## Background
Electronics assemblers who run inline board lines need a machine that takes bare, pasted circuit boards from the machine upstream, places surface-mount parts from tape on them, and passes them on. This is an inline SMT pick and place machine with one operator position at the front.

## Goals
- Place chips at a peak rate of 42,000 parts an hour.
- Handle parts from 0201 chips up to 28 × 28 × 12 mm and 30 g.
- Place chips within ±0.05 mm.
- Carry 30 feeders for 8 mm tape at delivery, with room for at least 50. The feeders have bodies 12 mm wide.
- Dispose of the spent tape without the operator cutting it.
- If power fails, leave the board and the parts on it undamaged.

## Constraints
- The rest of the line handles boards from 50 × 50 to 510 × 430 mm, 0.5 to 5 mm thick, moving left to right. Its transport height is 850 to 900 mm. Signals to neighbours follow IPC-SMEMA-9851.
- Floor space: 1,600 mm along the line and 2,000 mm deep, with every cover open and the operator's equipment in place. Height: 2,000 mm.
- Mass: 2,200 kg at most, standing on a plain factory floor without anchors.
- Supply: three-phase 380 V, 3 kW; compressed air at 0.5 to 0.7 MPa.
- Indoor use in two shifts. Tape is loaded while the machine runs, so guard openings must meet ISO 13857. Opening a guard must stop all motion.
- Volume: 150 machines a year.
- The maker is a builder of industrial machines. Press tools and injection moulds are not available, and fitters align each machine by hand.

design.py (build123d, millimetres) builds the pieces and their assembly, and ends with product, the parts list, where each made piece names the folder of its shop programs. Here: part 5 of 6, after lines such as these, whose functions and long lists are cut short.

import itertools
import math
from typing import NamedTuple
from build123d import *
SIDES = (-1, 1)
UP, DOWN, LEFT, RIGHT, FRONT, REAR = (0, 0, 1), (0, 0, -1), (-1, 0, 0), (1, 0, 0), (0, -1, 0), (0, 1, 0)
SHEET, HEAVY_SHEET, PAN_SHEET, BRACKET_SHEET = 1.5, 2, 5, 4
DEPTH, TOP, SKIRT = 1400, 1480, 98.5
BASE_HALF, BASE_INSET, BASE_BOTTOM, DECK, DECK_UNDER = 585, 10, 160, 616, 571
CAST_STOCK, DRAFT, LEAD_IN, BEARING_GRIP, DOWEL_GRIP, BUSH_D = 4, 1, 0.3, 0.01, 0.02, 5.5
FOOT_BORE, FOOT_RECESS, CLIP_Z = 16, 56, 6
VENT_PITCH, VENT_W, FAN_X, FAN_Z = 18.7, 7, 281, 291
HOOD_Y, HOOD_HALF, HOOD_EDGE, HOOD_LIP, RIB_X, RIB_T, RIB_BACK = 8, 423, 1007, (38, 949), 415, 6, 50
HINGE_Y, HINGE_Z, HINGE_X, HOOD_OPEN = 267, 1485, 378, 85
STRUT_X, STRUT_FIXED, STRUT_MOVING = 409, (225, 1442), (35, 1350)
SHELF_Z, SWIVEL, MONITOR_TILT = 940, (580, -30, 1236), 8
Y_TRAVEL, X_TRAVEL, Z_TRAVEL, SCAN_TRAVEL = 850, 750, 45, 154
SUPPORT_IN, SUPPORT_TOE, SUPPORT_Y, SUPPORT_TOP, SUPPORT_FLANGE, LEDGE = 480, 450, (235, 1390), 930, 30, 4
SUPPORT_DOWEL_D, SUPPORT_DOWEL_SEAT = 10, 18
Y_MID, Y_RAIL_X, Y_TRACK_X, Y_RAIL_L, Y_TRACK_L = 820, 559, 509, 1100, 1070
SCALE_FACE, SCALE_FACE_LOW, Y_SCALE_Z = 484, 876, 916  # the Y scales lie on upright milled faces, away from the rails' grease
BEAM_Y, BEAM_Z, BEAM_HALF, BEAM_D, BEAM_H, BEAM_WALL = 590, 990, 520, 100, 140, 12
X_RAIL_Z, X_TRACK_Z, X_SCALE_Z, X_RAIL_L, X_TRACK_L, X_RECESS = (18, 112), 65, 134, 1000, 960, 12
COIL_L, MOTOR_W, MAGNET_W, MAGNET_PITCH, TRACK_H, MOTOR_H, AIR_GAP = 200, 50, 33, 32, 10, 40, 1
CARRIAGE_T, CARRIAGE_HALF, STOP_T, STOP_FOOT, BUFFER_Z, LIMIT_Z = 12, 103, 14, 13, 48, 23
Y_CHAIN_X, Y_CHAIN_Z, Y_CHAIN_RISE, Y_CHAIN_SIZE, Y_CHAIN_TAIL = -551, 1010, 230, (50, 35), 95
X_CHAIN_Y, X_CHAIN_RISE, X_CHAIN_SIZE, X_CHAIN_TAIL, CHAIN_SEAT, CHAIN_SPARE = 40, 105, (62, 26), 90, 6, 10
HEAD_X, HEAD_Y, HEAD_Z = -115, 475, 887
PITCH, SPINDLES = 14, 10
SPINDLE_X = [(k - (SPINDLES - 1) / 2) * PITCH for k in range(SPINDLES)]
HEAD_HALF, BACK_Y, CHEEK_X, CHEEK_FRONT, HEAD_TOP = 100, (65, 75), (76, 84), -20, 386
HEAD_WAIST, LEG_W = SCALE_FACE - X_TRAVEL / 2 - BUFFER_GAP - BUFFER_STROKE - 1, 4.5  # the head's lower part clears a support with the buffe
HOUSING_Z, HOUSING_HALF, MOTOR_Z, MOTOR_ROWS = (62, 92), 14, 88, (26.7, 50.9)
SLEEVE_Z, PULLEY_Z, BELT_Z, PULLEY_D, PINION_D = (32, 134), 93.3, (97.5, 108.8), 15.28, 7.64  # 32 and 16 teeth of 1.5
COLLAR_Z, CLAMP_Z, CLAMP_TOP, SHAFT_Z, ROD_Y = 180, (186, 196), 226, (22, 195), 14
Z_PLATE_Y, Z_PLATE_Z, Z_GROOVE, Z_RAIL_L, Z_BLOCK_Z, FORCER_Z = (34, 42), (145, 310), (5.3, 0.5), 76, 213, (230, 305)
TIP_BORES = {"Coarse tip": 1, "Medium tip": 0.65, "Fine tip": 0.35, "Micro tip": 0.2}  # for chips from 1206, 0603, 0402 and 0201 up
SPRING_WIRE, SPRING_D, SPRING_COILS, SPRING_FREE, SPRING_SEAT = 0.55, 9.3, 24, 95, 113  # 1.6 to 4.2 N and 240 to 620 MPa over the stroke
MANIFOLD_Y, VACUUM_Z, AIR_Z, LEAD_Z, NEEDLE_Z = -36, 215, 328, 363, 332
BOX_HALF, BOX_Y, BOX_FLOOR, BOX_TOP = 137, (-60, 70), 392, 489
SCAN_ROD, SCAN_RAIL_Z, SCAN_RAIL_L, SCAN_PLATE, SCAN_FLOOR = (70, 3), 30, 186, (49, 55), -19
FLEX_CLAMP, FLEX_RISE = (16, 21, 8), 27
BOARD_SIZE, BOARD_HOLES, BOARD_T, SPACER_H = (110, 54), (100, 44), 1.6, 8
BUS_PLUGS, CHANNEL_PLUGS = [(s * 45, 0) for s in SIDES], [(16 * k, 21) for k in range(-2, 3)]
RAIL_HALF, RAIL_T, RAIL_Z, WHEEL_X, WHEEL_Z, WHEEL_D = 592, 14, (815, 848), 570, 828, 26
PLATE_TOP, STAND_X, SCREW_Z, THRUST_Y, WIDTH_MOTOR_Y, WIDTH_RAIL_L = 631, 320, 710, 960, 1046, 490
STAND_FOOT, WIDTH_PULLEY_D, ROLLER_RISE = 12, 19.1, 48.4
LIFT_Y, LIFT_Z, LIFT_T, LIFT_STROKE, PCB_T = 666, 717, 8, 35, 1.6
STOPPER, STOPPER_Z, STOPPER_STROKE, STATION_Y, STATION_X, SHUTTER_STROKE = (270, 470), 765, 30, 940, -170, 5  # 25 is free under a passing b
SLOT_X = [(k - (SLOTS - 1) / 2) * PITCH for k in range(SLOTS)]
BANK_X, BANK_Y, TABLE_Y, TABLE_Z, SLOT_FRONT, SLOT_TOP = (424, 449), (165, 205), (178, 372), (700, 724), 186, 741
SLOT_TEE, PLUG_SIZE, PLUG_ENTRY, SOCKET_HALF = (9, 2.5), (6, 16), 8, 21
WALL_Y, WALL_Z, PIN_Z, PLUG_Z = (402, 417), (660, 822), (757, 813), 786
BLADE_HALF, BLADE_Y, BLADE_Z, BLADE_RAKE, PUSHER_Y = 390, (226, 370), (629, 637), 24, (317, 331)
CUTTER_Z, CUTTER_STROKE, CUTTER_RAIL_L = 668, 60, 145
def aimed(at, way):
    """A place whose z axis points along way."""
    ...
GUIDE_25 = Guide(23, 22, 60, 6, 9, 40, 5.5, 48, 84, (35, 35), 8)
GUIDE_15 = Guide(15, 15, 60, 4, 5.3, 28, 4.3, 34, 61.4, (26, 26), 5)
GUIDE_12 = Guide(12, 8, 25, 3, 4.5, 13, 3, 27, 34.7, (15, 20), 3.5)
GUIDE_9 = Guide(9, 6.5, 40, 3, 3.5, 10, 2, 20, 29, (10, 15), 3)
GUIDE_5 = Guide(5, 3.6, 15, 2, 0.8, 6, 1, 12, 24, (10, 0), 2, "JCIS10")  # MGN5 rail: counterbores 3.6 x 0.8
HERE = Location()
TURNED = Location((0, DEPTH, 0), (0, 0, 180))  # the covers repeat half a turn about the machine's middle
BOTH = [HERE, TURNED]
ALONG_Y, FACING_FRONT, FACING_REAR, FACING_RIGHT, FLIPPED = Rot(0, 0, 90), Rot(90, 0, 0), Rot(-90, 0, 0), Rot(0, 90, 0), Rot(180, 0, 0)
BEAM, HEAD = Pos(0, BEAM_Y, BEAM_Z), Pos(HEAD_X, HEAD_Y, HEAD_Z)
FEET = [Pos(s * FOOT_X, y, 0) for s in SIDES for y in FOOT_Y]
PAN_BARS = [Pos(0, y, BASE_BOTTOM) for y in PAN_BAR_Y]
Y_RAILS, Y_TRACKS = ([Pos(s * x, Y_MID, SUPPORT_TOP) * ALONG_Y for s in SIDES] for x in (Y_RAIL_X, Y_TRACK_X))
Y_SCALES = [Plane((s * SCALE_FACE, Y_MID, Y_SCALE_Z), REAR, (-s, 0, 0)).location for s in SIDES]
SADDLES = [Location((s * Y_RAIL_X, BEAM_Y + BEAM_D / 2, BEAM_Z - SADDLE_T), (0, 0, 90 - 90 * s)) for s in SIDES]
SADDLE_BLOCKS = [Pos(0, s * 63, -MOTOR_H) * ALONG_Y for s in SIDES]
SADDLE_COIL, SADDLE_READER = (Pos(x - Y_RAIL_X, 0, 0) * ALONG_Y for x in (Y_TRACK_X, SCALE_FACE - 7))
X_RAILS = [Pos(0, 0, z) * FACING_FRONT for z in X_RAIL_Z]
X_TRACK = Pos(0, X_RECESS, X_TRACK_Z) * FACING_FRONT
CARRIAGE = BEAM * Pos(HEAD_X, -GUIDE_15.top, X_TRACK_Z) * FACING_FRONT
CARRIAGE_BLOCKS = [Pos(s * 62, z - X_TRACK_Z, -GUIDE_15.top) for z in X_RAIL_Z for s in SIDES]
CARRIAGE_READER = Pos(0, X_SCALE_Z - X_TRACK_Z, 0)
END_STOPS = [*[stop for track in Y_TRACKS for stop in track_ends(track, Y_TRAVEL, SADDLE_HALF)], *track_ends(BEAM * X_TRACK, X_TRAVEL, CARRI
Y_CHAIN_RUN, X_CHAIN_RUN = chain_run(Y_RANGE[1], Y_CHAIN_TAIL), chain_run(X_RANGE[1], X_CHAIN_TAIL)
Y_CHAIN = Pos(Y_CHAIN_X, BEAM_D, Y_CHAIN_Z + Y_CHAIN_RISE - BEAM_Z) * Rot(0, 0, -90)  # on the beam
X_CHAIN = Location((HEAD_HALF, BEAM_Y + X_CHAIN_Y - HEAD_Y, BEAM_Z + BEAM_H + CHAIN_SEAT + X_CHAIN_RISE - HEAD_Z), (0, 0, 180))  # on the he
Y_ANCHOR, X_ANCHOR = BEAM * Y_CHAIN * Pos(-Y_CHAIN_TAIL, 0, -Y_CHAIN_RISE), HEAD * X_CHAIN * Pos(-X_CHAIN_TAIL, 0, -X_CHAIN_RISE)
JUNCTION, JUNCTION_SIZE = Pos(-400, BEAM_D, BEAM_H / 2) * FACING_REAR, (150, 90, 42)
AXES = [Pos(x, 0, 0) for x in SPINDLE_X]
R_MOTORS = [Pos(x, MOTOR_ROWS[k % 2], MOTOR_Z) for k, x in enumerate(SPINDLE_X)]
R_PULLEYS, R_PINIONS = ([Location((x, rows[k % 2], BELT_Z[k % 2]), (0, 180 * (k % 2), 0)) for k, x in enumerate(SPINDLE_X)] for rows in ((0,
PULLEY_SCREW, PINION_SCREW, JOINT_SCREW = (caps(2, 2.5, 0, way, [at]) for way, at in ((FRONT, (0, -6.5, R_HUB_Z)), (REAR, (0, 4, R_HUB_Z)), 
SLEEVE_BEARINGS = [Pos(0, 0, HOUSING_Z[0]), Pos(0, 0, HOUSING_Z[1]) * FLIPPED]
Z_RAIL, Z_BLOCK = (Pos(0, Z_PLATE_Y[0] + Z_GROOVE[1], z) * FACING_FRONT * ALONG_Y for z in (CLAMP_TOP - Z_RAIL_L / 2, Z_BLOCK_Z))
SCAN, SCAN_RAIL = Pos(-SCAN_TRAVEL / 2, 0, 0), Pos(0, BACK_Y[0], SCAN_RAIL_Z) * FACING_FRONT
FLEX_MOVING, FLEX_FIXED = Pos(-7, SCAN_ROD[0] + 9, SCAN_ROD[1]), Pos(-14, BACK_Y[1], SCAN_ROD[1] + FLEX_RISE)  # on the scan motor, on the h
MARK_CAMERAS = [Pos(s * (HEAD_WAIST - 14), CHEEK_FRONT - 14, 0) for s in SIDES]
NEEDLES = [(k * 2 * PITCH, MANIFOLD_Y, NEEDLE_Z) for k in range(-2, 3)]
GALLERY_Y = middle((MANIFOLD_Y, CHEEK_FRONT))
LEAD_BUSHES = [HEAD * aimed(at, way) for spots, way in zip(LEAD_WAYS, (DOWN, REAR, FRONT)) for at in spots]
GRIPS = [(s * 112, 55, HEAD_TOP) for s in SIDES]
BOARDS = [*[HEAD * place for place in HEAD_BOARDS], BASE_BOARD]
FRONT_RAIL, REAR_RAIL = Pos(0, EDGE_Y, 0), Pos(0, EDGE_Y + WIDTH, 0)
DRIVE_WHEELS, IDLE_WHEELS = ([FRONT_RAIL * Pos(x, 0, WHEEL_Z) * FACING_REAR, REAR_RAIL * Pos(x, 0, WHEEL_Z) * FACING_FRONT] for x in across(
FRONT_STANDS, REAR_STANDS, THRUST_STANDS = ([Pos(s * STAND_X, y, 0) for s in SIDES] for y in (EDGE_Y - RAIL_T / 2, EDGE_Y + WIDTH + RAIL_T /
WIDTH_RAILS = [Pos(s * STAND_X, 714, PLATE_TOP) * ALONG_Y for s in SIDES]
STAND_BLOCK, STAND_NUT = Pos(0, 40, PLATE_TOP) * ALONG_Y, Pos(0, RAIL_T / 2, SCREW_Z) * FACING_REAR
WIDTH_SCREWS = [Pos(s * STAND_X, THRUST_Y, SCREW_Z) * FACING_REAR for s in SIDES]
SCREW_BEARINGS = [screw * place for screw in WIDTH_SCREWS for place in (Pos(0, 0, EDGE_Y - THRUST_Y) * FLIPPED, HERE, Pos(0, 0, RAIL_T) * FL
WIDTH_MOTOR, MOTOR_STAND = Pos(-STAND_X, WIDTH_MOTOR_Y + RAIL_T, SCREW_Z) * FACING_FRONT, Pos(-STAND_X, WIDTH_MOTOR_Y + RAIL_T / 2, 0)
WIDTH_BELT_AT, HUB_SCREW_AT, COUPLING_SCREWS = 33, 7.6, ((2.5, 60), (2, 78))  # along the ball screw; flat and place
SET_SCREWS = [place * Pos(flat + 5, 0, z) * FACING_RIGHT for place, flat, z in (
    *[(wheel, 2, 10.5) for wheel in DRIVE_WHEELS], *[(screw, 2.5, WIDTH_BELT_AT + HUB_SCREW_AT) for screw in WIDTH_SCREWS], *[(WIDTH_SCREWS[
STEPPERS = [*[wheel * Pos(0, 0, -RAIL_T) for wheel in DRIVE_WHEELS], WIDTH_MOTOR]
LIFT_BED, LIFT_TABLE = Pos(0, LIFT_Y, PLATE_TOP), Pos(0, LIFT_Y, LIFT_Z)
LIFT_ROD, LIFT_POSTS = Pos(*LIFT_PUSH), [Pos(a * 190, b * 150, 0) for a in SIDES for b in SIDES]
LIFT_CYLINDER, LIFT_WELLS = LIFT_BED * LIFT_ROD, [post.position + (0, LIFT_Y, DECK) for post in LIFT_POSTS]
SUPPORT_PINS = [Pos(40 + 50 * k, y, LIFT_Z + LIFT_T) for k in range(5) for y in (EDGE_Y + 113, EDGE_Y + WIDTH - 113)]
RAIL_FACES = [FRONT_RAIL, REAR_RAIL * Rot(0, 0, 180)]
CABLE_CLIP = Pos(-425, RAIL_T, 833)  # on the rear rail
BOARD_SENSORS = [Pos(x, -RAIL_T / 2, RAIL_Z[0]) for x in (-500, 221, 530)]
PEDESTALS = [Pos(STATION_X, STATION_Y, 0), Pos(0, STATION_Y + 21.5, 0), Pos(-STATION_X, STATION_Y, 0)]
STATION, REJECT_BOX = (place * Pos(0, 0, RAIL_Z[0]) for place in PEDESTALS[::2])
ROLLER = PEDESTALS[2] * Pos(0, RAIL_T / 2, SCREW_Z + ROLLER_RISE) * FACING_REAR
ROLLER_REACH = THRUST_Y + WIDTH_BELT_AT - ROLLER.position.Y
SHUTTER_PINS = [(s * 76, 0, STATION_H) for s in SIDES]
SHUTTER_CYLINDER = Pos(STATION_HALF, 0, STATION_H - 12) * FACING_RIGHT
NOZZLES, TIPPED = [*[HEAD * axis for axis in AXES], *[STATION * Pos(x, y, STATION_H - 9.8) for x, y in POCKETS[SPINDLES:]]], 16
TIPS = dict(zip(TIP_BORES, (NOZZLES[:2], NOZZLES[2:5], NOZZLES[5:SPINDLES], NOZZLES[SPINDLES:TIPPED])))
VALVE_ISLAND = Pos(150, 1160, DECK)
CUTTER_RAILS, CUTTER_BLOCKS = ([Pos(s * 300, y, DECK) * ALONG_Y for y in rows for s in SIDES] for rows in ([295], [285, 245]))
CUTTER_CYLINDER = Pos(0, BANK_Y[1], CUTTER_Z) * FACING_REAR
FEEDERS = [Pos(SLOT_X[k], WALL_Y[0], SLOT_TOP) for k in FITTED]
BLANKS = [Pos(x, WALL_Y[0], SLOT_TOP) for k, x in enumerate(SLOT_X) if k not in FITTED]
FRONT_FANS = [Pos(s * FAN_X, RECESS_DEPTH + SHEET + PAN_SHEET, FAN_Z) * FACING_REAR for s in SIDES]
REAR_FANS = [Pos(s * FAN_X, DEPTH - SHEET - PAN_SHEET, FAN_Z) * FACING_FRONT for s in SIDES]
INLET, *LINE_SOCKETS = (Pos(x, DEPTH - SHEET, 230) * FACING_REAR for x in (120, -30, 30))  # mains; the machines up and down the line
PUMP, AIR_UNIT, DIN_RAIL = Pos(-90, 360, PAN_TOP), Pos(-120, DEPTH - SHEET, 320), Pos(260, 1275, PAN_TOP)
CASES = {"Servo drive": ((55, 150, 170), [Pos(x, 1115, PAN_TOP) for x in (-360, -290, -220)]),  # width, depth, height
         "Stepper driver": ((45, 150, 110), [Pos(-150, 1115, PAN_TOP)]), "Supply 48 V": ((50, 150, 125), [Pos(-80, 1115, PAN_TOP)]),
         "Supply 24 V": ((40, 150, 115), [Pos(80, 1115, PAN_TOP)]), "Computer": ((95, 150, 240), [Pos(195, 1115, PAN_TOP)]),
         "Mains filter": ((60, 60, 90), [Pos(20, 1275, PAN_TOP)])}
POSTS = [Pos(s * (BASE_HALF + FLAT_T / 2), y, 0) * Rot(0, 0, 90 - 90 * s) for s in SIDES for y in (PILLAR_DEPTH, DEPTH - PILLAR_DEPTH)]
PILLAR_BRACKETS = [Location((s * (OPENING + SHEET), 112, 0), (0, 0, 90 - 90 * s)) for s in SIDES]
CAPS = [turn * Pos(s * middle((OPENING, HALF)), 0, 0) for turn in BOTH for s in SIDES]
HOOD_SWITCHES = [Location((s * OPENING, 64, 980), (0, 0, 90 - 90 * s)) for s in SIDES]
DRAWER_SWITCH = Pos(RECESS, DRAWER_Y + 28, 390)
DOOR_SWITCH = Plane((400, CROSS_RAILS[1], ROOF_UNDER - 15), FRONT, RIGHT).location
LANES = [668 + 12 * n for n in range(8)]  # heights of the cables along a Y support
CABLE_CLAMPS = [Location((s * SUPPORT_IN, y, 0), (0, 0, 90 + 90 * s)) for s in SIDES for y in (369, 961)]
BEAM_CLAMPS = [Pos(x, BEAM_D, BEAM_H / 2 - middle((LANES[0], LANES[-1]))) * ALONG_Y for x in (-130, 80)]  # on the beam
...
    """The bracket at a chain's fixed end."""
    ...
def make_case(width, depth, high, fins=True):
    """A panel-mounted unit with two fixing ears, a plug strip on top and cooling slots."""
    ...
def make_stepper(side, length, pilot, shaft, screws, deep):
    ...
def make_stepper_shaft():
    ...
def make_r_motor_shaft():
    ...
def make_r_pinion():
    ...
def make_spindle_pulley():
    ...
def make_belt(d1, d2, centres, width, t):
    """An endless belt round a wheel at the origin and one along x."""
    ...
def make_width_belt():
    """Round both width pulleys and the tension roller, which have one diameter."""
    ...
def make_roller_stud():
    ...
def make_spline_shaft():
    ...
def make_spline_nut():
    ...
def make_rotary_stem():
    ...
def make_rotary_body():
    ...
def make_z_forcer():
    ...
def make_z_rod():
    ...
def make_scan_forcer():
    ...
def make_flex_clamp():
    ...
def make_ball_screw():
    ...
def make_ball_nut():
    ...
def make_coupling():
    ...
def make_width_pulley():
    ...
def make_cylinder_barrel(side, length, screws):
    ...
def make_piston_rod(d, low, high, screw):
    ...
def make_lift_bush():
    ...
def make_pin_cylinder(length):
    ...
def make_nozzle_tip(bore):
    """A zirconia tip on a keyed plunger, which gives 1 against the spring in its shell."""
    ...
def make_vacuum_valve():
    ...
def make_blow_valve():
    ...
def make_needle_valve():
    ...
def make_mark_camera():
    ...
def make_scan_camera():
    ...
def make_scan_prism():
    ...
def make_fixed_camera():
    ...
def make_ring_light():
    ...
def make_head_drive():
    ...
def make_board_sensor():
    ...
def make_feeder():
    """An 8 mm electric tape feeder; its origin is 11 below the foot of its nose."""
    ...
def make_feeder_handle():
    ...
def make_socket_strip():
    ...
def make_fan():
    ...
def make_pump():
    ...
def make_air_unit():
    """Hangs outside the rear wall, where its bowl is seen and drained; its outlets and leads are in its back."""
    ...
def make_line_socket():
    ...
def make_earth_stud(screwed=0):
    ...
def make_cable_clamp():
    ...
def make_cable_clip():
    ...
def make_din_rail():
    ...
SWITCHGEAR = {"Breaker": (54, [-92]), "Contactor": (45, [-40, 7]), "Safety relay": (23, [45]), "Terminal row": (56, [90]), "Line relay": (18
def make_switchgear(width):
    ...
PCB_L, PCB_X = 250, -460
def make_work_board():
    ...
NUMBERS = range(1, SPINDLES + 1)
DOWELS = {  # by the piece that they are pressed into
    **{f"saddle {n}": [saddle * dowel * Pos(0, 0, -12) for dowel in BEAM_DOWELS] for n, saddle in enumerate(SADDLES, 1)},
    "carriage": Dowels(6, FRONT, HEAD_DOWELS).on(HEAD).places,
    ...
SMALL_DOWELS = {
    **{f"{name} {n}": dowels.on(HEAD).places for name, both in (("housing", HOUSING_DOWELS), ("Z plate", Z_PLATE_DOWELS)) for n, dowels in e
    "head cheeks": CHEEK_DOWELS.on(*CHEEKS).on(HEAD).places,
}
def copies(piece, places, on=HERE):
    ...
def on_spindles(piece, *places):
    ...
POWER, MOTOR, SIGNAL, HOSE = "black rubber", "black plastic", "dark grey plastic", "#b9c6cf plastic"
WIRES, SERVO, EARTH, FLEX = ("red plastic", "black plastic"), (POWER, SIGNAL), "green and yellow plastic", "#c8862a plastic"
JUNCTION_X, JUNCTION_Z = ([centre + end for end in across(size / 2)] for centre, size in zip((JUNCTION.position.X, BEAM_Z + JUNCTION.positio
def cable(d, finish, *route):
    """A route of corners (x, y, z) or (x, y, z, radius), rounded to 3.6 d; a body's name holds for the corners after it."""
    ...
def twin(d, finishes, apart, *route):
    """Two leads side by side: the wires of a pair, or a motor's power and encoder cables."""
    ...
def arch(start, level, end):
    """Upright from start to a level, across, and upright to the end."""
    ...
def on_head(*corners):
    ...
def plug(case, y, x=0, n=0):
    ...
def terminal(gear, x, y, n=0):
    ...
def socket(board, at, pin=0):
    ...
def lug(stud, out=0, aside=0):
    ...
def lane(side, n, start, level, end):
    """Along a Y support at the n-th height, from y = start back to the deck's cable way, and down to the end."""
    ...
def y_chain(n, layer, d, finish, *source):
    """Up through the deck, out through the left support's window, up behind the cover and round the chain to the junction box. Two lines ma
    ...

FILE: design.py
def x_chain(n, d, finish, aside, *onward, slant=0):
    """From the junction box along the beam's back, into the chain at its anchor, round the loop, and back under the chain arm to the head."""
    x, y, z, back = X_ANCHOR.position.X + 130 - 12 * n, BEAM_Y + X_CHAIN_Y + aside, BEAM_Z + BEAM_CLAMPS[0].position.Z + LANES[n], BEAM_Y + BEAM_D + 7
    low, end, r = X_ANCHOR.position.Z + X_CHAIN_SIZE[1] / 2, HEAD_X + HEAD_HALF, X_CHAIN_RISE / 2
    bight, turn, high, (leave, _, level, *_) = end - X_CHAIN_RUN - r, end + 4 * d, low + X_CHAIN_RISE, on_head(*onward)[0]
    return cable(d, finish, "beam", (JUNCTION_X[1], back, z), (x, back, z), (x, back, low + d), (x, y, low),
                 "head", (bight, y, low, r), (bight, y, high, r), (turn, y, high), (turn, y, level), (leave + slant, y, level), *on_head(*onward))


def scan_flex(y):
    """A flat cable 6 wide between the two flex clamps; its straight runs together are half the stroke and 11 to spare."""
    (x0, _, low), (x1, _, high) = ((clamp * Pos(FLEX_CLAMP[0] / 2, 0, 0)).position for clamp in (SCAN * FLEX_MOVING, FLEX_FIXED))
    bight = (x0 + x1 + SCAN_TRAVEL / 2 + 11 + FLEX_RISE) / 2
    return cable(0.3, FLEX, "scan", *on_head((x0, y, low)), "head", *on_head((bight, y, low, FLEX_RISE / 2), (bight, y, high, FLEX_RISE / 2), (x1, y, high)))


def spindle_lines(k, x):
    way, port = math.copysign(16 + 0.75 * abs(x), x), socket(k // 5, CHANNEL_PLUGS[k % 5])
    outlet = NEEDLES[k // 2][0] + 2 * SIDES[k % 2]
    r_lead = [(x - 10.5, 56, 61), (x - PITCH, 56, 65), (x - PITCH, 56, BOX_FLOOR)] if k % 2 else [(x, MOTOR_ROWS[0] + 10, 60), (x, 49, 60), (x, 49, BOX_FLOOR)]
    return [*twin(3, SERVO, (4, 0, 0), "head", *on_head((x, 26, FORCER_Z[1]), (x, 26, BOX_FLOOR))), *twin(1.8, SERVO, (0, 2, 0) if k % 2 else (2, 0, 0), "head", *on_head(*r_lead)),
            cable(2, SIGNAL, "head", *on_head((x, -54, 312), (x, -54, LEAD_Z, 20), (x, -12, LEAD_Z)), *arch(*on_head((way, 7.5, 370)), port[2] + 20 + 4 * (k % 5), port)),
            cable(2, HOSE, "head", *on_head((outlet, -39.5, NEEDLE_Z + 3), (outlet, -39.5, NEEDLE_Z + 15, 6), (x, -51, NEEDLE_Z + 15, 6), (x, -51, 312))),
            cable(4, HOSE, "head", *on_head((x, -52, 163), (x, -52, 118, 20.5), (x, -11, 118, 20.5)), f"clamp {k + 1}", *on_head((x, -11, CLAMP_Z[0] + 12)))]


def behind(place, depth, x=0, z=0):
    return tuple(place.position + (x, depth, z))


ISLAND_Y = VALVE_ISLAND.position.Y - 35
CABLES = [
    # mains and supplies
    cable(10, POWER, (120, DEPTH + 22, 230), (120, 1342, 230), (120, 1342, 430), *lane(1, 0, 215, 430, (300, 1342, 430))[-2::-1], behind(ISOLATOR, 125, *MAINS_IN), behind(ISOLATOR, 72, *MAINS_IN)),
    cable(10, POWER, behind(ISOLATOR, 72, *MAINS_OUT), behind(ISOLATOR, 125, *MAINS_OUT), *lane(1, 1, 215, 514, terminal("Breaker", 0, 14))),
    cable(8, POWER, *arch(terminal("Breaker", -10, -14), 300, plug("Mains filter", -14, 14))),
    cable(8, POWER, *arch(plug("Mains filter", 0, 14), 316, terminal("Contactor", -12, 0))),
    cable(8, POWER, *arch(terminal("Contactor", -8, 16), 280, terminal("Contactor", 8, 16, 1))),
    cable(8, POWER, *arch(terminal("Contactor", 0, -16, 1), 420, plug("Servo drive", 60, n=2))),
    *[cable(8, POWER, *arch(plug("Servo drive", 45 - 15 * n, n=n), 375, plug("Servo drive", 45 - 15 * n, n=n + 1))) for n in (0, 1)],
    cable(6, POWER, *arch(plug("Servo drive", 45, n=2), 365, plug("Supply 48 V", 60))),
    cable(6, POWER, *arch(plug("Mains filter", -16, -4), 330, plug("Supply 24 V", 60))),
    cable(7, POWER, *arch(plug("Supply 48 V", 40), 325, (10, 1155, 175)), (10, 460, 175), (10, 360, 235), (-20, 360, 235)),
    cable(6, POWER, *arch(plug("Supply 48 V", -60), 320, plug("Stepper driver", -60))),
    cable(6, POWER, *arch(plug("Supply 24 V", -60), 432, plug("Computer", -60, -34))),
    cable(6, POWER, plug("Supply 24 V", 40), (80, 1155, 345), (80, 1225, 345), (330, 1225, 345), (330, 1293, 345), terminal("Terminal row", -20, 18)),
    cable(4, SIGNAL, *arch(terminal("Safety relay", -5, -4), 268, terminal("Contactor", 0, -4, 1))),
    cable(4, SIGNAL, *arch(terminal("Safety relay", 1, -9), 296, terminal("Contactor", 10, -9))),
    cable(4, SIGNAL, *arch(terminal("Safety relay", -5, 15), 408, plug("Servo drive", 66, 16, 2))),
    *[cable(4, SIGNAL, *arch(plug("Servo drive", 66, 10, n), 358, plug("Servo drive", 66, -14, n + 1))) for n in (0, 1)],
    cable(4, SIGNAL, *arch(terminal("Safety relay", -5, 6), 275, terminal("Terminal row", -18, 6))),
    *[cable(4, SIGNAL, *arch(plug("Computer", -62 + 8 * n, -20), 440 + 5 * n, plug("Servo drive", -62 + 8 * n, n=n))) for n in range(3)],
    cable(4, SIGNAL, *arch(plug("Computer", -36, -34), 424, plug("Stepper driver", -36))),
    cable(4, SIGNAL, *arch(plug("Computer", -25, 36), 424, socket(2, BUS_PLUGS[0]))),
    *[lead for s in SIDES for lead in twin(1.5, WIRES, (1.5, 1.5 * s, 0), *arch((s * FAN_X, 1382, FAN_Z + 59.5), 375 + 5 * s, terminal("Terminal row", 4 * s - 4, 18)))],
    *[lead for s in SIDES for lead in twin(1.5, WIRES, (1.5, 1.5, 0), *arch((s * FAN_X, 277, FAN_Z + 59.5), 362, (38 + 3 * s, 277, 168)),
                                           *arch((38 + 3 * s, 1212 - 3 * s, 168), 360 + 3 * s, terminal("Terminal row", 4 * s - 18, -18)))],
    # earth
    cable(3.5, EARTH, *arch(lug(EARTH_STUDS[0]), 205, (24, 400, 205))[:3], *arch((24, 1202, 205), 380, terminal("Terminal row", 22, 20))),
    cable(3.5, EARTH, *arch(lug(EARTH_STUDS[1]), 290, terminal("Terminal row", 16, 20))),
    cable(3.5, EARTH, lug(EARTH_STUDS[2]), lug(EARTH_STUDS[2], 40), (360, 1295, 470), terminal("Terminal row", 10, 20)),
    cable(3.5, EARTH, lug(EARTH_STUDS[3]), lug(EARTH_STUDS[3], 95), behind(ISOLATOR, 112, *MAINS_EARTH), behind(ISOLATOR, 72, *MAINS_EARTH)),
    cable(3.5, EARTH, *arch(lug(EARTH_BOLT, aside=-1.8), 660, (366, 1204, 545)), (372, 1287, 500), terminal("Terminal row", 22, 12)),
    cable(3.5, EARTH, lug(DOOR_STUD), lug(EARTH_BOLT, 88, 1.8), lug(EARTH_BOLT, aside=1.8)),
    cable(3.5, EARTH, lug(SILL_STUDS[0], aside=-1.8), lug(SILL_STUDS[0], 30, -1.8), *lane(-1, 6, 531, 562, terminal("Terminal row", 16, 12))),
    *[cable(3.5, EARTH, lug(side), lug(side, 30), lug(sill, 45, -1.8 * s), lug(sill, aside=-1.8 * s)) for s, side, sill in zip(SIDES, SIDE_STUDS, SILL_STUDS)],
    cable(3.5, EARTH, lug(RAIL_STUD), lug(RAIL_STUD, 45), "hood", lug(HOOD_STUD, 30), lug(HOOD_STUD)),
    cable(3.5, EARTH, "beam", lug(BEAM * BEAM_BOLT), lug(BEAM * BEAM_BOLT, 13), (JUNCTION_X[0], *lug(BEAM * BEAM_BOLT, 13)[1:])),
    # controls
    cable(3, SIGNAL, behind(BUTTONS[5], 48, 6, 12), behind(BUTTONS[5], 78, 6, 12), behind(STOP_BUTTON, 78, 9, -10), behind(STOP_BUTTON, 48, 9, -10)),  # reset
    cable(4, SIGNAL, behind(DOOR_SWITCH, 12, 24), behind(DOOR_SWITCH, 12, 50), (450, 1260, 1463.5), behind(REAR_STOP, -32, z=240), behind(REAR_STOP, -32, z=19)),
    cable(5, SIGNAL, behind(REAR_STOP, -32, -15), behind(REAR_STOP, -32, -66), (445, 1368, 720), *arch((415, 1196, 720), 530, terminal("Safety relay", 6, 8))),
    *[cable(5, SIGNAL, behind(place, -12), behind(place, -42 + 7 * k), behind(place, -42 + 7 * k, z=165 - 7 * k), (384 + 9 * k, 1356.5 + 7 * k, 395 - 7 * k), (384 + 9 * k, 1290, 395 - 7 * k),
            terminal("Line relay", 9 * k - 5, 15)) for k, place in enumerate(LINE_SOCKETS)],
    cable(4, SIGNAL, *arch(terminal("Line relay", 0, -15), 442, plug("Computer", 62, 36))),
    cable(4, SIGNAL, behind(DRAWER_SWITCH, 0), behind(DRAWER_SWITCH, 0, 30), (440, 450, 390), (440, 450, 225), (32, 450, 225), *arch((32, 1219, 225), 392, terminal("Safety relay", -5, -16))),
    cable(4, SIGNAL, behind(AIR_UNIT, 0, 8, 8), *arch(behind(AIR_UNIT, -128, 8, 8), 400, terminal("Safety relay", 5, 0))),
    cable(4, SIGNAL, behind(AIR_UNIT, 0, -10, 8), *arch(behind(AIR_UNIT, -128, -10, 8), 436, plug("Computer", 64, -32))),
    cable(5, SIGNAL, behind(STOP_BUTTON, 48), behind(STOP_BUTTON, 110), (473, 110, 800), *lane(1, 2, 110, 500, terminal("Safety relay", 5, -16))),
    cable(6, SIGNAL, behind(BUTTONS[3], 48, z=-10), behind(BUTTONS[3], 130, z=-10), (473, 130, 800), *lane(1, 3, 130, 470, plug("Computer", 0, 34))),
    *[cable(3, SIGNAL, behind(a, 48, 6, 8), behind(a, 66, 6, 8), behind(b, 66, -6), behind(b, 48, -6)) for a, b in (*zip(BUTTONS[:2], BUTTONS[1:]), BUTTONS[3:5])],
    cable(3, SIGNAL, behind(BUTTONS[0], 48, -6), behind(BUTTONS[0], 66, -6), behind(BUTTONS[3], 66, -6), behind(BUTTONS[3], 48, -6)),
    cable(6, POWER, behind(MONITOR_LEAD, -57.5), behind(MONITOR_LEAD, 130), (473, 150, 800), *lane(1, 4, 150, 480, plug("Computer", 14, 34))),
    *[cable(4, SIGNAL, (x, 22, z), (x, 185 - 15 * k, z), (473, 185 - 15 * k, 790), *lane(1, 6 - k, 185 - 15 * k, 452 + 8 * k, plug("Computer", 40 - 12 * k, 34)))
      for k, (x, z) in enumerate(PORTS["USB port"][1])],
    cable(4, SIGNAL, behind(HOOD_SWITCHES[1], 0), behind(HOOD_SWITCHES[1], 0, 20), (445, 85, 1090), behind(STOP_BUTTON, 85, -9, 10), behind(STOP_BUTTON, 48, -9, 10)),
    cable(4, SIGNAL, behind(HOOD_SWITCHES[0], 0), behind(HOOD_SWITCHES[0], 0, -48), *lane(-1, 3, 64, 552, terminal("Safety relay", 5, 16))),
    *[cable(5, SIGNAL, (x, 22, z), (x, 60, z), *lane(-1, k, 200, 488 + 8 * k, plug("Computer", -8 + 12 * k, 10))) for k, (x, z) in enumerate(PORTS["Network port"][1] + PORTS["Service port"][1])],
    cable(5, SIGNAL, behind(TOWER, 0, z=-14), behind(TOWER, 0, z=-65), (-580, 560, 1415), (-580, 190, 1415), (-580, 190, 900), (-473, 190, 800),
          *lane(-1, 4, 190, 544, socket(2, CHANNEL_PLUGS[0]))),
    # gantry
    *[cable(3, SIGNAL, (s * (Y_TRACK_X - 4), 246.5, SUPPORT_TOP + LIMIT_Z), (s * 488, 246.5, SUPPORT_TOP + LIMIT_Z), (s * 488, 222, SUPPORT_TOP), (s * 488, 222, 840),
            *lane(s, 6 + s, 222, 506, plug("Computer", 56, 12 * s))) for s in SIDES],
    *[cable(3, SIGNAL, (s * (Y_TRACK_X - 4), 1393.5, SUPPORT_TOP + LIMIT_Z), (s * 466, 1393.5, SUPPORT_TOP + LIMIT_Z), (s * 466, 1370, 700), *arch((s * 405, 1202, 700), 522, plug("Computer", 65, 12 * s))) for s in SIDES],
    *[y_chain(n, layer, d, finish, (x, y, z), (x, y, 386 + 12 * n - 3 * layer))
      for n in range(3) for layer, d, finish in ((-1, 6, MOTOR), (1, 4, SIGNAL)) for x, y, z in [plug("Servo drive", -20 + 14 * n, -4 * layer, n)]],
    y_chain(3, -1, 7, POWER, plug("Supply 48 V", 20), (-80, 1135, 456)),
    y_chain(3, 1, 3.5, EARTH, terminal("Terminal row", 10, 12), (360, 1287, 450)),
    *[y_chain(4, layer, 5, SIGNAL, (x, y, z), (x, y, 464 - 3 * layer)) for layer in SIDES for x, y, z in [plug("Computer", 44, -32 - 4 * layer)]],  # bus, cameras
    y_chain(5, 0, 10, HOSE, (-25, 392, 324), (-25, 440, 324), (-25, 440, 190), (-25, 1172, 190), (-25, 1172, 478)),
    y_chain(6, -1, 6, HOSE, behind(AIR_UNIT, 0, -10, -8), (-130, 1225, 312), (-130, 1225, 444)),
    cable(6, MOTOR, "beam", (-450, 718, JUNCTION_Z[0]), (-450, 718, 955), (-SCALE_FACE, 718, 955)),
    cable(6, MOTOR, "beam", (JUNCTION_X[1], 708, 1030), (445, 708, 1030), (445, 718, 955), (SCALE_FACE, 718, 955)),
    cable(4, SIGNAL, "beam", (-475, 658, 935), (-470, 702, 935), (-470, 702, JUNCTION_Z[0])),
    cable(4, SIGNAL, "beam", (475, 658, 935), (470, 707, 935), (470, 707, 1042), (JUNCTION_X[1], 707, 1042)),
    *[cable(3, SIGNAL, "beam", (s * 522, 583, 1055), (s * 522, 706, 1055), (x, 706, 1055)) for s, x in zip(SIDES, JUNCTION_X)],
    x_chain(0, 6, HOSE, -24.5, (-126, 95, 303), (-126, GALLERY_Y, AIR_Z), (-97, GALLERY_Y, AIR_Z), slant=66),
    x_chain(1, 10, HOSE, -15.5, (-129, 85, 291), (-129, GALLERY_Y, VACUUM_Z, 31), (-97, GALLERY_Y, VACUUM_Z), slant=66),
    x_chain(2, 7, POWER, -5.5, (35, 41, 315), (35, 41, BOX_FLOOR)),
    *[x_chain(n, 5, SIGNAL, aside, (x, 41, 315), (x, 41, BOX_FLOOR)) for n, aside, x in ((3, 1.5, 11), (4, 8, 3))],  # bus, cameras
    x_chain(5, 4, SIGNAL, 13.5, (-10, 97, 315), (-10, 97, HEAD_LEVEL + 75)),
    x_chain(6, 6, MOTOR, 19.5, (-25, 93, 315), (-25, 93, HEAD_LEVEL + MOTOR_W / 2)),
    x_chain(7, 3.5, EARTH, 25.5, lug(HEAD_BOLT)),
    # head
    *[line for k, x in enumerate(SPINDLE_X) for line in spindle_lines(k, x)],
    *[cable(3, SIGNAL, "head", *on_head((s * 88, CHEEK_FRONT, 115), (s * 88, 22, 115), (s * 88, 22, 320), (s * 56, 22, 320), (s * 56, 22, BOX_FLOOR))) for s in SIDES],
    scan_flex(85), scan_flex(92),
    cable(3, POWER, "head", *on_head((-14, 87.5, 34), (-14, 87.5, 54), (80, 87.5, 54), (80, 55, 54), *arch((90, 32, 54), 336, (48, 32, BOX_FLOOR)))),
    cable(3, SIGNAL, "head", *on_head((-14, 92.5, 34), (-14, 92.5, 54), (90, 92.5, 54), *arch((90, 40, 54), 330, (58, 40, BOX_FLOOR)))),
    cable(2.5, SIGNAL, "scan", *on_head((-77, SCAN_PLATE[0], -12), (-77, 81, -12), (-79, 81, -1))),
    cable(4, SIGNAL, "head", *on_head((-105, 12, 456), (-105, -27, 456)), socket(0, BUS_PLUGS[0])),
    cable(4, SIGNAL, "head", *arch(socket(0, BUS_PLUGS[1]), HEAD_Z + 435, socket(1, BUS_PLUGS[0]))),
    # conveyor, stations and bank
    cable(5, MOTOR, (-549, 400, 820), (-462, 400, 820), (-462, 400, 692), *lane(-1, 2, 520, 536, plug("Stepper driver", 8))),
    cable(5, MOTOR, "rear rail", (-549, 838, 824), (-515, 838, 824), (-460, 806.5, 824), (-400, 806.5, 824), (-400, 806.5, 760), (-400, 560, 760, 70), "frame", (-400, 560, 620, 70),
          *arch((-400, 1125, 620), 412, plug("Stepper driver", -6))),
    cable(5, MOTOR, (-341, 1100, SCREW_Z), *arch((-370, 1100, SCREW_Z), 422, plug("Stepper driver", -20))),
    cable(3, SIGNAL, (-500, 460, 805), (-500, 460, 770), (-380, 460, 770), (-380, 460, 619), *arch((-380, 1113, 619), 558, socket(2, CHANNEL_PLUGS[1]))),
    cable(3, SIGNAL, (221, 448, 805), (221, 448, 690), (221, 454, 660), (221, 454, 636), (364, 454, 636), *arch((364, 1140, 625), 300, socket(2, CHANNEL_PLUGS[3]))),
    cable(3, SIGNAL, (530, 460, 805), (530, 460, 775), (395, 460, 775), (395, 460, 619), *arch((395, 1113, 619), 300, socket(2, CHANNEL_PLUGS[4]))),
    cable(6, POWER, (380, 423, PLUG_Z - SOCKET_HALF), (380, 423, 652), *arch((380, 1195, 625), 400, terminal("Terminal row", 20, -14))),
    cable(4, SIGNAL, (14.5, 940, 690), (60, 940, 690), (60, 1100, 690), *arch((352, 1100, 690), 440, plug("Computer", -12, 34))),
    *twin(1.5, WIRES, (1.5, 1.5, 0), (28, 945, RAIL_Z[0]), (28, 945, 800), (50, 945, 780), (50, 945, 680), (50, 1200, 680), *arch((352, 1200, 680), 390, terminal("Terminal row", 6, -14))),
    cable(5, SIGNAL, (205, 1150, 640), *arch((340, 1150, 640), 280, socket(2, CHANNEL_PLUGS[2]))),
    cable(4, SIGNAL, (205, 1162, 640), *arch((355, 1162, 640), 262, socket(2, CHANNEL_PLUGS[3], 2))),
    cable(2, SIGNAL, *arch(socket(2, CHANNEL_PLUGS[0], -2), 205, socket(2, CHANNEL_PLUGS[1], 2))),  # the third lamp
    cable(3, SIGNAL, behind(LIFT_CYLINDER, 23.5, -10, 24), behind(LIFT_CYLINDER, 54, -10, 24), (75, 790, 655), (75, 1088, 655), (75, 1088, 680), (310, 1088, 680), *arch((338, 1124, 680), 240, socket(2, CHANNEL_PLUGS[0], 2))),
    cable(3, SIGNAL, (27, 250, 680), (405, 250, 680), (405, 330, 645), *arch((405, 1128, 645), 250, socket(2, CHANNEL_PLUGS[2], 2))),
    cable(4, SIGNAL, (392, 423, PLUG_Z - SOCKET_HALF), (392, 423, 660), *arch((392, 1165, 660), 446, plug("Computer", 50, 26))),
    # air
    cable(6, HOSE, behind(AIR_UNIT, 0, 10, -8), (-110, 1235, 312), (-110, 1235, 414), (318, 1235, 414), (318, 1186, 470), (318, 1186, 525), (336, 1180, 560), (336, 1180, 650), (205, 1180, 650)),
    cable(4, HOSE, (100, ISLAND_Y, 645), (100, 1020, 645), (-75, 1020, 645), (-75, STATION_Y, 645), (-75, STATION_Y, 833)),
    *[cable(4, HOSE, (x, ISLAND_Y, 640), (x, 780, 640), (x, LIFT_Y, z), (x, LIFT_CYLINDER.position.Y + 23.5, z)) for x, z in ((108, 640), (116, 698))],
    cable(4, HOSE, (124, ISLAND_Y, 640), (124, 600, 640), (STOPPER[0], 600, 645), (STOPPER[0], 500, 645), (STOPPER[0], 500, STOPPER_Z + 8), (STOPPER[0], STOPPER[1] + 8, STOPPER_Z + 8)),
    *[cable(4, HOSE, (x, ISLAND_Y, z), (x, 1075, z), (412, 1075, z), (412, y, z), (27, y, z)) for x, y, z in ((185, 298, 648), (195, 220, 655))],
]

# ---------------------------------------------------------------- show
PICK_X, PICK_Y, BOARD_RUN = SLOT_X[21] - HEAD_X - SPINDLE_X[0], WALL_Y[0] - 36 - HEAD_Y, STOPPER[0] - 4 - PCB_X - PCB_L / 2
BELT_TURN = math.degrees(BOARD_RUN / (WHEEL_D / 2 + 1))
SHOW = [
    {"move": {"board": BOARD_RUN, "transport 1": BELT_TURN, "transport 2": BELT_TURN, "stopper": STOPPER_STROKE, "X": PICK_X, "Y": PICK_Y}, "seconds": 1.2},
    {"move": {"lift": 28.9, **{f"Z{n}": -43 for n in NUMBERS}}, "seconds": 0.6},  # the lift stops where it meets the board
    {"move": {f"Z{n}": 0 for n in NUMBERS}, "seconds": 0.3},
    {"move": {"X": 230, "Y": 60, "scan": SCAN_TRAVEL, "cutter": CUTTER_STROKE, **{f"R{n}": 90 if n % 2 else -180 for n in NUMBERS}}, "seconds": 0.8},
    {"move": {f"Z{n}": -42 for n in NUMBERS[::2]}, "seconds": 0.3},
    {"move": {f"Z{n}": 0 for n in NUMBERS[::2]}, "seconds": 0.3},
    {"move": {"X": 280, "Y": 250, "cutter": 0}, "seconds": 0.5},
    {"move": {f"Z{n}": -42 for n in NUMBERS[1::2]}, "seconds": 0.3},
    {"move": {f"Z{n}": 0 for n in NUMBERS[1::2]}, "seconds": 0.3},
    {"move": {"X": -200, "Y": 460, "scan": 0, "lift": 0, "stopper": 0}, "seconds": 0.8},
    {"move": {"X": 0, "Y": 0}, "seconds": 0.6},
    {"move": {"hood": HOOD_OPEN}, "seconds": 0.8},
    {"move": {"hood": 0}, "seconds": 0.7},
]

if __name__ == "__main__":
    assembly = Compound(children=[
        # base
        HERE * make_base(),  # Base-1
        HERE * make_left_support(),  # Left support-1
        HERE * make_right_support(),  # Right support-1
        *copies(make_foot_disc(), FEET),  # Foot disc
        *copies(make_foot_pad(), FEET),  # Foot pad
        *copies(make_foot_stud(), FEET),  # Foot stud
        *copies(make_foot_clip(), FEET, Pos(0, 0, CLIP_Z)),  # Foot clip
        *copies(make_nut(24, 36, 21), FEET, Pos(0, 0, BASE_BOTTOM - 21)),  # Foot nut
        *copies(make_skirt_bar(), BOTH),  # Skirt bar
        *copies(make_pan_bar(), PAN_BARS),  # Pan bar
        HERE * make_pump_pan(),  # Pump pan-1
        HERE * make_control_pan(),  # Control pan-1
        # supply, control and air
        *copies(make_fan(), FRONT_FANS + REAR_FANS),  # Fan
        PUMP * make_pump(),  # Vacuum pump-1
        AIR_UNIT * make_air_unit(),  # Air unit-1
        *copies(make_case(*CASES["Servo drive"][0]), CASES["Servo drive"][1]),  # Servo drive
        *copies(make_case(*CASES["Stepper driver"][0]), CASES["Stepper driver"][1]),  # Stepper driver
        *copies(make_case(*CASES["Supply 48 V"][0]), CASES["Supply 48 V"][1]),  # Motor supply
        *copies(make_case(*CASES["Supply 24 V"][0]), CASES["Supply 24 V"][1]),  # Control supply
        *copies(make_case(*CASES["Computer"][0]), CASES["Computer"][1]),  # Computer
        *copies(make_case(*CASES["Mains filter"][0]), CASES["Mains filter"][1]),  # Mains filter
        DIN_RAIL * make_din_rail(),  # DIN rail-1
        *copies(make_switchgear(SWITCHGEAR["Breaker"][0]), [Pos(x, 0, 0) for x in SWITCHGEAR["Breaker"][1]], DIN_RAIL),  # Breaker
        *copies(make_switchgear(SWITCHGEAR["Contactor"][0]), [Pos(x, 0, 0) for x in SWITCHGEAR["Contactor"][1]], DIN_RAIL),  # Contactor
        *copies(make_switchgear(SWITCHGEAR["Safety relay"][0]), [Pos(x, 0, 0) for x in SWITCHGEAR["Safety relay"][1]], DIN_RAIL),  # Safety relay
        *copies(make_switchgear(SWITCHGEAR["Terminal row"][0]), [Pos(x, 0, 0) for x in SWITCHGEAR["Terminal row"][1]], DIN_RAIL),  # Terminal row
        *copies(make_switchgear(SWITCHGEAR["Line relay"][0]), [Pos(x, 0, 0) for x in SWITCHGEAR["Line relay"][1]], DIN_RAIL),  # Line relay
        INLET * make_fitting(20, 12, 28, 24, 10.2),  # Mains gland-1
        *copies(make_line_socket(), LINE_SOCKETS),  # Line socket
        INLET * Pos(0, 0, -PAN_SHEET - 5) * make_nut(20, 24, 5),  # Inlet nut-1
        TOWER * Pos(0, 0, -SHEET - 5) * make_nut(22, 27, 5),  # Panel nut-1
        *copies(make_earth_stud(), [*EARTH_STUDS, *SILL_STUDS, *SIDE_STUDS, RAIL_STUD, HOOD_STUD, DOOR_STUD]),  # Earth stud
        *copies(make_earth_stud(10), [EARTH_BOLT, BEAM * BEAM_BOLT, HEAD * HEAD_BOLT]),  # Earth bolt
        *copies(make_cable_clamp(), [*CABLE_CLAMPS, *[BEAM * place for place in BEAM_CLAMPS]]),  # Cable clamp
        REAR_RAIL * CABLE_CLIP * make_cable_clip(),  # Cable clip-1
        *copies(make_outer_ring(4.2, BUSH_D + 0.1, 4.6, 6.6, 0.6), LEAD_BUSHES),  # Lead grommet
        VALVE_ISLAND * make_case(110, 70, 55, False),  # Valve island-1
        *copies(make_valve_board(), [place * Pos(0, 0, SPACER_H) for place in BOARDS]),  # Valve board
        *copies(make_ring(3.2, 6, 0, SPACER_H), BOARD_SCREWS.on(*BOARDS).spots),  # Board spacer
        # gantry
        *copies(GUIDE_25.rail(Y_RAIL_L), Y_RAILS),  # Y rail
        *copies(GUIDE_25.carriage(), [saddle * place for saddle in SADDLES for place in SADDLE_BLOCKS]),  # Y block
        *copies(make_magnet_track(Y_TRACK_L, Y_TRACK_SCREWS), Y_TRACKS),  # Y magnet track
        *copies(make_coil(), [saddle * SADDLE_COIL for saddle in SADDLES]),  # Y coil
        *copies(make_scale(Y_TRAVEL + 80), Y_SCALES),  # Y scale
        *copies(make_y_read_head(), [saddle * SADDLE_READER for saddle in SADDLES]),  # Y read head
        *copies(make_end_stop(), END_STOPS),  # End stop
        *copies(make_buffer(), [stop * Pos(0, 0, BUFFER_Z) for stop in END_STOPS]),  # Buffer
        *copies(make_limit_switch(), [stop * Pos(0, 0, LIMIT_Z) * FACING_RIGHT for stop in END_STOPS]),  # Limit switch
        *copies(make_saddle(), SADDLES),  # Saddle
        BEAM * make_beam(),  # Beam-1
        *copies(make_ring(0, SUPPORT_DOWEL_D, 0, 30), [Pos(at) for at in SUPPORT_DOWELS[0] + SUPPORT_DOWELS[1]], Pos(0, 0, -SUPPORT_DOWEL_SEAT)),  # Support dowel
        *copies(make_ring(0, 6, 0, 20), sum(DOWELS.values(), [])),  # Dowel
        *copies(make_ring(0, 3, 0, 10), sum(SMALL_DOWELS.values(), [])),  # Small dowel
        *copies(GUIDE_15.rail(X_RAIL_L), X_RAILS, BEAM),  # X rail

        *copies(GUIDE_15.carriage(), CARRIAGE_BLOCKS, CARRIAGE),  # X block
        BEAM * X_TRACK * make_magnet_track(X_TRACK_L, X_TRACK_SCREWS),  # X magnet track-1
        CARRIAGE * make_coil(),  # X coil-1
        BEAM * Pos(0, -LEDGE, X_SCALE_Z) * FACING_FRONT * make_scale(X_TRAVEL + 80),  # X scale-1
        CARRIAGE * CARRIAGE_READER * make_x_read_head(),  # X read head-1
        CARRIAGE * make_carriage(),  # Carriage-1
        BEAM * make_beam_trough(),  # Beam trough-1
        HERE * make_side_trough(),  # Side trough-1
        BEAM * make_chain_mast(),  # Chain mast-1
        HEAD * make_chain_arm(),  # Chain arm-1
        BEAM * Y_CHAIN * make_drag_chain(*Y_CHAIN_SIZE, Y_CHAIN_RISE, Y_CHAIN_RUN, Y_CHAIN_TAIL, 40),  # Y drag chain-1
        HEAD * X_CHAIN * make_drag_chain(*X_CHAIN_SIZE, X_CHAIN_RISE, X_CHAIN_RUN, X_CHAIN_TAIL, 26),  # X drag chain-1
        Y_ANCHOR * make_chain_anchor(Y_CHAIN_SIZE[0]),  # Y chain anchor-1
        X_ANCHOR * make_chain_anchor(X_CHAIN_SIZE[0]),  # X chain anchor-1
        *copies(make_nut(4, 7, 3.2), [spot * FLIPPED for spot in ANCHOR_SCREWS.on(Y_ANCHOR).spots]),  # Nut M4
        BEAM * JUNCTION * make_case(*JUNCTION_SIZE, False),  # Junction box-1
        # head
        HEAD * make_head_plate(),  # Head plate-1
        *copies(make_head_cheek(), CHEEKS, HEAD),  # Head cheek
        HEAD * make_spindle_housing(),  # Spindle housing-1
        *on_spindles(make_outer_ring(9.25, 12, 3.5, 13.6, 0.8), *SLEEVE_BEARINGS),  # Sleeve bearing outer
        *on_spindles(make_ring(8, 9.2, -0.8, 2.7), *SLEEVE_BEARINGS),  # Sleeve bearing inner
        *on_spindles(make_spindle_sleeve()),  # Spindle sleeve
        *on_spindles(make_spline_nut(), Pos(0, 0, SLEEVE_Z[0]), Pos(0, 0, SLEEVE_Z[0] + 13)),  # Spline nut
        *on_spindles(make_spline_shaft()),  # Spline shaft
        *on_spindles(make_ring(8.1, 9.2, -0.5, 0), Pos(0, 0, PULLEY_Z)),  # Wave washer
        *copies(make_spindle_pulley(), R_PULLEYS, HEAD),  # Spindle pulley
        *copies(make_stepper(20, 38, 15, 4, R_MOTOR_SCREWS, 2.5), R_MOTORS, HEAD),  # R motor
        *copies(make_r_motor_shaft(), R_MOTORS, HEAD),  # R motor shaft
        *copies(make_r_pinion(), R_PINIONS, HEAD),  # R pinion
        *copies(make_ring(0, 2, -2.5, 0), PULLEY_SCREW.on(*R_PULLEYS).spots + PINION_SCREW.on(*R_PINIONS).spots + JOINT_SCREW.on(*AXES).spots, HEAD),  # R set screw
        *copies(make_belt(PULLEY_D, PINION_D, MOTOR_ROWS[0], 5, 0.6), [Pos(x, 0, BELT_Z[0]) * ALONG_Y for x in SPINDLE_X[::2]], HEAD),  # Short R belt
        *copies(make_belt(PULLEY_D, PINION_D, MOTOR_ROWS[1], 5, 0.6), [Pos(x, 0, BELT_Z[1]) * ALONG_Y for x in SPINDLE_X[1::2]], HEAD),  # Long R belt
        *on_spindles(make_return_spring(), Pos(0, 0, SPRING_SEAT)),  # Return spring
        *on_spindles(make_spring_collar(), Pos(0, 0, COLLAR_Z)),  # Spring collar
        *on_spindles(make_nozzle_holder()),  # Nozzle holder
        *copies(make_nozzle(), NOZZLES[:TIPPED]),  # Nozzle
        *copies(make_nozzle_tip(TIP_BORES["Coarse tip"]), TIPS["Coarse tip"]),  # Coarse tip
        *copies(make_nozzle_tip(TIP_BORES["Medium tip"]), TIPS["Medium tip"]),  # Medium tip
        *copies(make_nozzle_tip(TIP_BORES["Fine tip"]), TIPS["Fine tip"]),  # Fine tip
        *copies(make_nozzle_tip(TIP_BORES["Micro tip"]), TIPS["Micro tip"]),  # Micro tip
        *copies(make_large_nozzle(), NOZZLES[TIPPED:]),  # Large nozzle
        *copies(make_o_ring(), [place * Pos(0, 0, 13.65) for place in NOZZLES]),  # Nozzle seal
        HEAD * make_z_plate(),  # Z plate-1
        *on_spindles(GUIDE_5.rail(Z_RAIL_L), Z_RAIL),  # Z rail
        *on_spindles(GUIDE_5.carriage(), Z_BLOCK),  # Z block
        *on_spindles(make_spindle_clamp()),  # Spindle clamp
        *on_spindles(make_outer_ring(5.65, 9, 4, 10.3, 1), Pos(0, 0, CLAMP_Z[0])),  # Clamp bearing outer
        *on_spindles(make_ring(4, 5.6, -1, 3), Pos(0, 0, CLAMP_Z[0])),  # Clamp bearing inner
        *on_spindles(make_rotary_stem(), Pos(0, 0, CLAMP_Z[0] + 3)),  # Rotary joint stem
        *on_spindles(make_rotary_body(), Pos(0, 0, CLAMP_Z[0] + 3)),  # Rotary joint body
        *on_spindles(make_z_forcer()),  # Z motor
        *on_spindles(make_z_rod(), Pos(0, ROD_Y, CLAMP_Z[1])),  # Z motor rod
        HEAD * make_top_stop(),  # Top stop-1
        HEAD * make_manifold(),  # Manifold-1
        *on_spindles(make_vacuum_valve()),  # Vacuum valve
        *on_spindles(make_blow_valve()),  # Blow valve
        *copies(make_needle_valve(), [aimed(at, FRONT) for at in NEEDLES], HEAD),  # Needle valve
        *copies(make_fitting(10, 7, 14, 4), [aimed((CHEEK_X[1] + 1, GALLERY_Y, z), RIGHT) for z in (VACUUM_Z, AIR_Z)], HEAD),  # Gallery plug
        HEAD * aimed((-CHEEK_X[1] - 1, GALLERY_Y, AIR_Z), LEFT) * make_fitting(10, 7, 14, 12, 4),  # Gallery fitting-1
        HEAD * aimed((-CHEEK_X[1] - 1, GALLERY_Y, VACUUM_Z), LEFT) * make_fitting(10, 7, 18.4, 12, 7, 15),  # Vacuum fitting-1
        HEAD * make_nozzle_guard(),  # Nozzle guard-1
        *copies(make_mark_camera(), MARK_CAMERAS, HEAD),  # Mark camera
        HEAD * SCAN_RAIL * GUIDE_9.rail(SCAN_RAIL_L),  # Scan rail-1
        HEAD * SCAN * SCAN_RAIL * GUIDE_9.carriage(),  # Scan block-1
        HEAD * Pos(0, *SCAN_ROD) * FACING_RIGHT * make_ring(0, 6, -HEAD_WAIST, HEAD_WAIST),  # Scan motor rod-1
        HEAD * SCAN * make_scan_forcer(),  # Scan motor-1
        *copies(make_ring(0, 2, -6, 0), [aimed(at, DOWN) for at in ROD_SET_SCREWS], HEAD),  # Rod set screw
        HEAD * SCAN * make_scan_carriage(),  # Scan carriage-1
        HEAD * SCAN * make_scan_camera(),  # Flying camera-1
        HEAD * SCAN * make_scan_prism(),  # Scan prism-1
        *copies(make_flex_clamp(), [SCAN * FLEX_MOVING, FLEX_FIXED], HEAD),  # Flex clamp
        HEAD * make_scan_tray(),  # Scan tray-1
        HEAD * make_box_floor(),  # Box floor-1
        HEAD * make_head_drive(),  # Head drive-1
        HEAD * make_head_box(),  # Head box-1
        *copies(make_head_grip(), [Pos(at) for at in GRIPS], HEAD),  # Head grip
        *copies(make_ring(0, 6, -16, 0), [Pos(x, y, BOX_FLOOR - 0.1) for x, y, _ in GRIPS], HEAD),  # Grip stud
        # conveyor, lift and stations
        HERE * make_conveyor_plate(),  # Conveyor plate-1
        *copies(make_front_stand(), FRONT_STANDS),  # Front stand
        *copies(make_rear_stand(), REAR_STANDS),  # Rear stand
        *copies(make_thrust_stand(), THRUST_STANDS),  # Thrust stand
        MOTOR_STAND * make_motor_stand(),  # Motor stand-1
        *copies(GUIDE_15.rail(WIDTH_RAIL_L), WIDTH_RAILS),  # Width rail
        *copies(GUIDE_15.carriage(), [place * STAND_BLOCK for place in REAR_STANDS]),  # Width block
        *copies(make_ball_screw(), WIDTH_SCREWS),  # Ball screw
        *copies(make_ball_nut(), [place * STAND_NUT for place in REAR_STANDS]),  # Ball nut
        *copies(make_outer_ring(10.25, 16, 5, 18, 1.1), SCREW_BEARINGS),  # Screw bearing outer
        *copies(make_ring(8, 10.2, -1.1, 3.9), SCREW_BEARINGS),  # Screw bearing inner
        *copies(make_ring(8.1, 10, 15.1, 16.1), WIDTH_SCREWS),  # Screw shim
        *copies(make_nut(8, 13, 4), [place * Pos(0, 0, 16.1) for place in WIDTH_SCREWS]),  # Screw locknut
        *copies(make_width_pulley(), [place * Pos(0, 0, WIDTH_BELT_AT) for place in WIDTH_SCREWS]),  # Width pulley
        WIDTH_SCREWS[0] * Pos(0, 0, WIDTH_BELT_AT) * make_width_belt(),  # Width belt-1
        ROLLER * make_roller_stud(),  # Roller stud-1
        ROLLER * Pos(0, 0, ROLLER_REACH) * make_ring(10.05, WIDTH_PULLEY_D, -4, 4),  # Tension roller-1
        WIDTH_SCREWS[0] * make_coupling(),  # Coupling-1
        *copies(make_stepper(42, 48, 22, 5, STEPPER_SCREWS, 4.5), STEPPERS),  # Stepper
        *copies(make_stepper_shaft(), STEPPERS),  # Stepper shaft
        FRONT_RAIL * make_front_rail(),  # Front rail-1
        REAR_RAIL * make_rear_rail(),  # Rear rail-1
        *copies(make_rail_lip(), RAIL_FACES),  # Rail lip
        *copies(make_belt_ledge(), RAIL_FACES),  # Belt ledge
        *copies(make_edge_jaw(), RAIL_FACES),  # Edge jaw
        *copies(make_shoulder_screw(3, 5, 4, 1.8, 7), JAW_PINS.on(*RAIL_FACES).spots),  # Jaw pin
        *copies(make_drive_pulley(), DRIVE_WHEELS),  # Drive pulley
        *copies(make_ring(0, 3, -5, 0), SET_SCREWS),  # Hub set screw
        *copies(make_idler_pulley(), IDLE_WHEELS),  # Idler pulley
        *copies(make_ring(8.65, 16, 0, 5), [wheel * Pos(0, 0, 0.5) for wheel in IDLE_WHEELS]),  # Idler bearing outer
        *copies(make_ring(5, 8.6, 0, 5), [wheel * Pos(0, 0, 0.5) for wheel in IDLE_WHEELS]),  # Idler bearing inner
        *copies(make_ring(5.1, 8, 0, 0.5), IDLE_WHEELS),  # Idler shim
        *copies(make_belt(WHEEL_D, WHEEL_D, 2 * WHEEL_X, 3, 1), [wheel * Pos(0, 0, 2) for wheel in DRIVE_WHEELS]),  # Edge belt
        *copies(make_board_sensor(), BOARD_SENSORS, FRONT_RAIL),  # Board sensor
        FRONT_RAIL * Pos(PCB_X, 0, WHEEL_Z + WHEEL_D / 2 + 1) * make_work_board(),  # Work board-1
        LIFT_CYLINDER * make_cylinder_barrel(47, 44 + LIFT_STROKE, CYLINDER_SCREWS),  # Lift cylinder-1
        LIFT_CYLINDER * make_piston_rod(12, 10, LIFT_Z - PLATE_TOP, 8),  # Lift rod-1
        *copies(make_lift_bush(), LIFT_POSTS, LIFT_BED),  # Lift bush
        *copies(make_lift_post(), LIFT_POSTS, LIFT_TABLE),  # Lift post
        LIFT_TABLE * make_lift_table(),  # Lift table-1
        *copies(make_support_pin(), SUPPORT_PINS),  # Support pin
        *copies(make_ring(0, 10, 0, 3), SUPPORT_PINS),  # Pin magnet
        Pos(*STOPPER, PLATE_TOP) * make_stopper_post(),  # Stopper post-1
        Pos(*STOPPER, STOPPER_Z) * make_pin_cylinder(STOPPER_STROKE + 17),  # Stopper cylinder-1
        Pos(*STOPPER, STOPPER_Z) * make_ring(0, 6, 4, 52),  # Stopper rod-1
        *copies(make_pedestal(), PEDESTALS),  # Pedestal
        STATION * make_nozzle_station(),  # Nozzle station-1
        STATION * make_shutter(),  # Shutter-1
        *copies(make_shoulder_screw(3, 5, 4, 1.8, 7), [Pos(at) for at in SHUTTER_PINS], STATION),  # Shutter pin
        STATION * SHUTTER_CYLINDER * make_pin_cylinder(26),  # Shutter cylinder-1
        STATION * SHUTTER_CYLINDER * make_piston_rod(6, 4, 32, 3),  # Shutter rod-1
        PEDESTALS[1] * make_fixed_camera(),  # Fixed camera-1
        PEDESTALS[1] * make_ring_light(),  # Ring light-1
        REJECT_BOX * make_reject_box(),  # Reject box-1
        *copies(make_ring(0, 9, 0, 3), [Pos(s * PITCH, 0, 5) for s in SIDES], REJECT_BOX),  # Box magnet
        # feeder bank and cutter
        *copies(make_bank_cheek(), BANK_CHEEKS),  # Bank cheek
        HERE * make_bank_beam(),  # Bank beam-1
        HERE * make_feeder_table(),  # Feeder table-1
        HERE * make_slot_plate(),  # Slot plate-1
        HERE * make_throat_guard(),  # Throat guard-1
        HERE * make_locating_wall(),  # Locating wall-1
        HERE * make_socket_strip(),  # Socket strip-1
        HERE * make_tape_chute(),  # Tape chute-1
        *copies(make_blank_feeder(), BLANKS),  # Blank feeder
        *copies(make_feeder(), FEEDERS),  # Feeder
        *copies(make_feeder_handle(), FEEDERS),  # Feeder handle
        *copies(GUIDE_12.rail(CUTTER_RAIL_L), CUTTER_RAILS),  # Cutter rail
        *copies(GUIDE_12.carriage(), CUTTER_BLOCKS),  # Cutter block
        HERE * make_moving_blade(),  # Moving blade-1
        HERE * make_fixed_blade(),  # Fixed blade-1
        HERE * make_blade_pusher(),  # Blade pusher-1
        CUTTER_CYLINDER * make_cylinder_barrel(54.5, 45 + CUTTER_STROKE, CUTTER_SCREWS),  # Cutter cylinder-1
        CUTTER_CYLINDER * make_piston_rod(12, 10, PUSHER_Y[0] - BANK_Y[1], 8),  # Cutter rod-1
        # subframe and covers
        *copies(make_sill(), BOTH),  # Sill
        *copies(make_post(), POSTS),  # Post
        *copies(make_roof_rail(), BOTH),  # Roof rail
        HERE * make_hinge_rail(),  # Hinge rail-1
        HERE * make_door_rail(),  # Door rail-1
        *copies(make_strut_lug(), [Pos(s * (STRUT_X - 6 - RIB_T / 2), 0, 0) for s in SIDES]),  # Strut lug
        HERE * make_rear_sill(),  # Rear sill-1
        *copies(make_pillar_bracket(), PILLAR_BRACKETS),  # Pillar bracket
        *copies(make_nut(8, 14, 6.5), [*[spot * FLIPPED for spot in RETURN_SCREWS.on(*PILLAR_BRACKETS).spots], Pos(SWIVEL) * Pos(0, 0, BRACKET_SHEET)]),  # Weld nut
        *copies(make_clinch_nut(), [spot * Pos(0, 0, -SHEET) * FLIPPED for spot in SEAM_SCREWS.on(*BOTH).spots + DRAWER_SCREWS.spots]),  # Clinch nut
        HERE * make_left_pillar(),  # Left pillar-1
        HERE * make_control_pillar(),  # Control pillar-1
        TURNED * make_rear_right_pillar(),  # Rear right pillar-1
        TURNED * make_rear_left_pillar(),  # Rear left pillar-1
        *copies(make_left_cap(), CAPS[::2]),  # Left cap
        *copies(make_right_cap(), CAPS[1::2]),  # Right cap
        *copies(make_left_corner(), BOTH),  # Left corner
        *copies(make_right_corner(), BOTH),  # Right corner
        *copies(make_lower_side(), BOTH),  # Lower side
        HERE * make_middle_side(),  # Middle side-1
        HERE * make_left_middle_side(),  # Left middle side-1
        *copies(make_upper_side(), BOTH),  # Upper side
        HERE * make_roof(),  # Roof-1
        HERE * make_rear_door(),  # Rear door-1
        HERE * make_rear_panel(),  # Rear panel-1
        HERE * make_recess_panel(),  # Recess panel-1
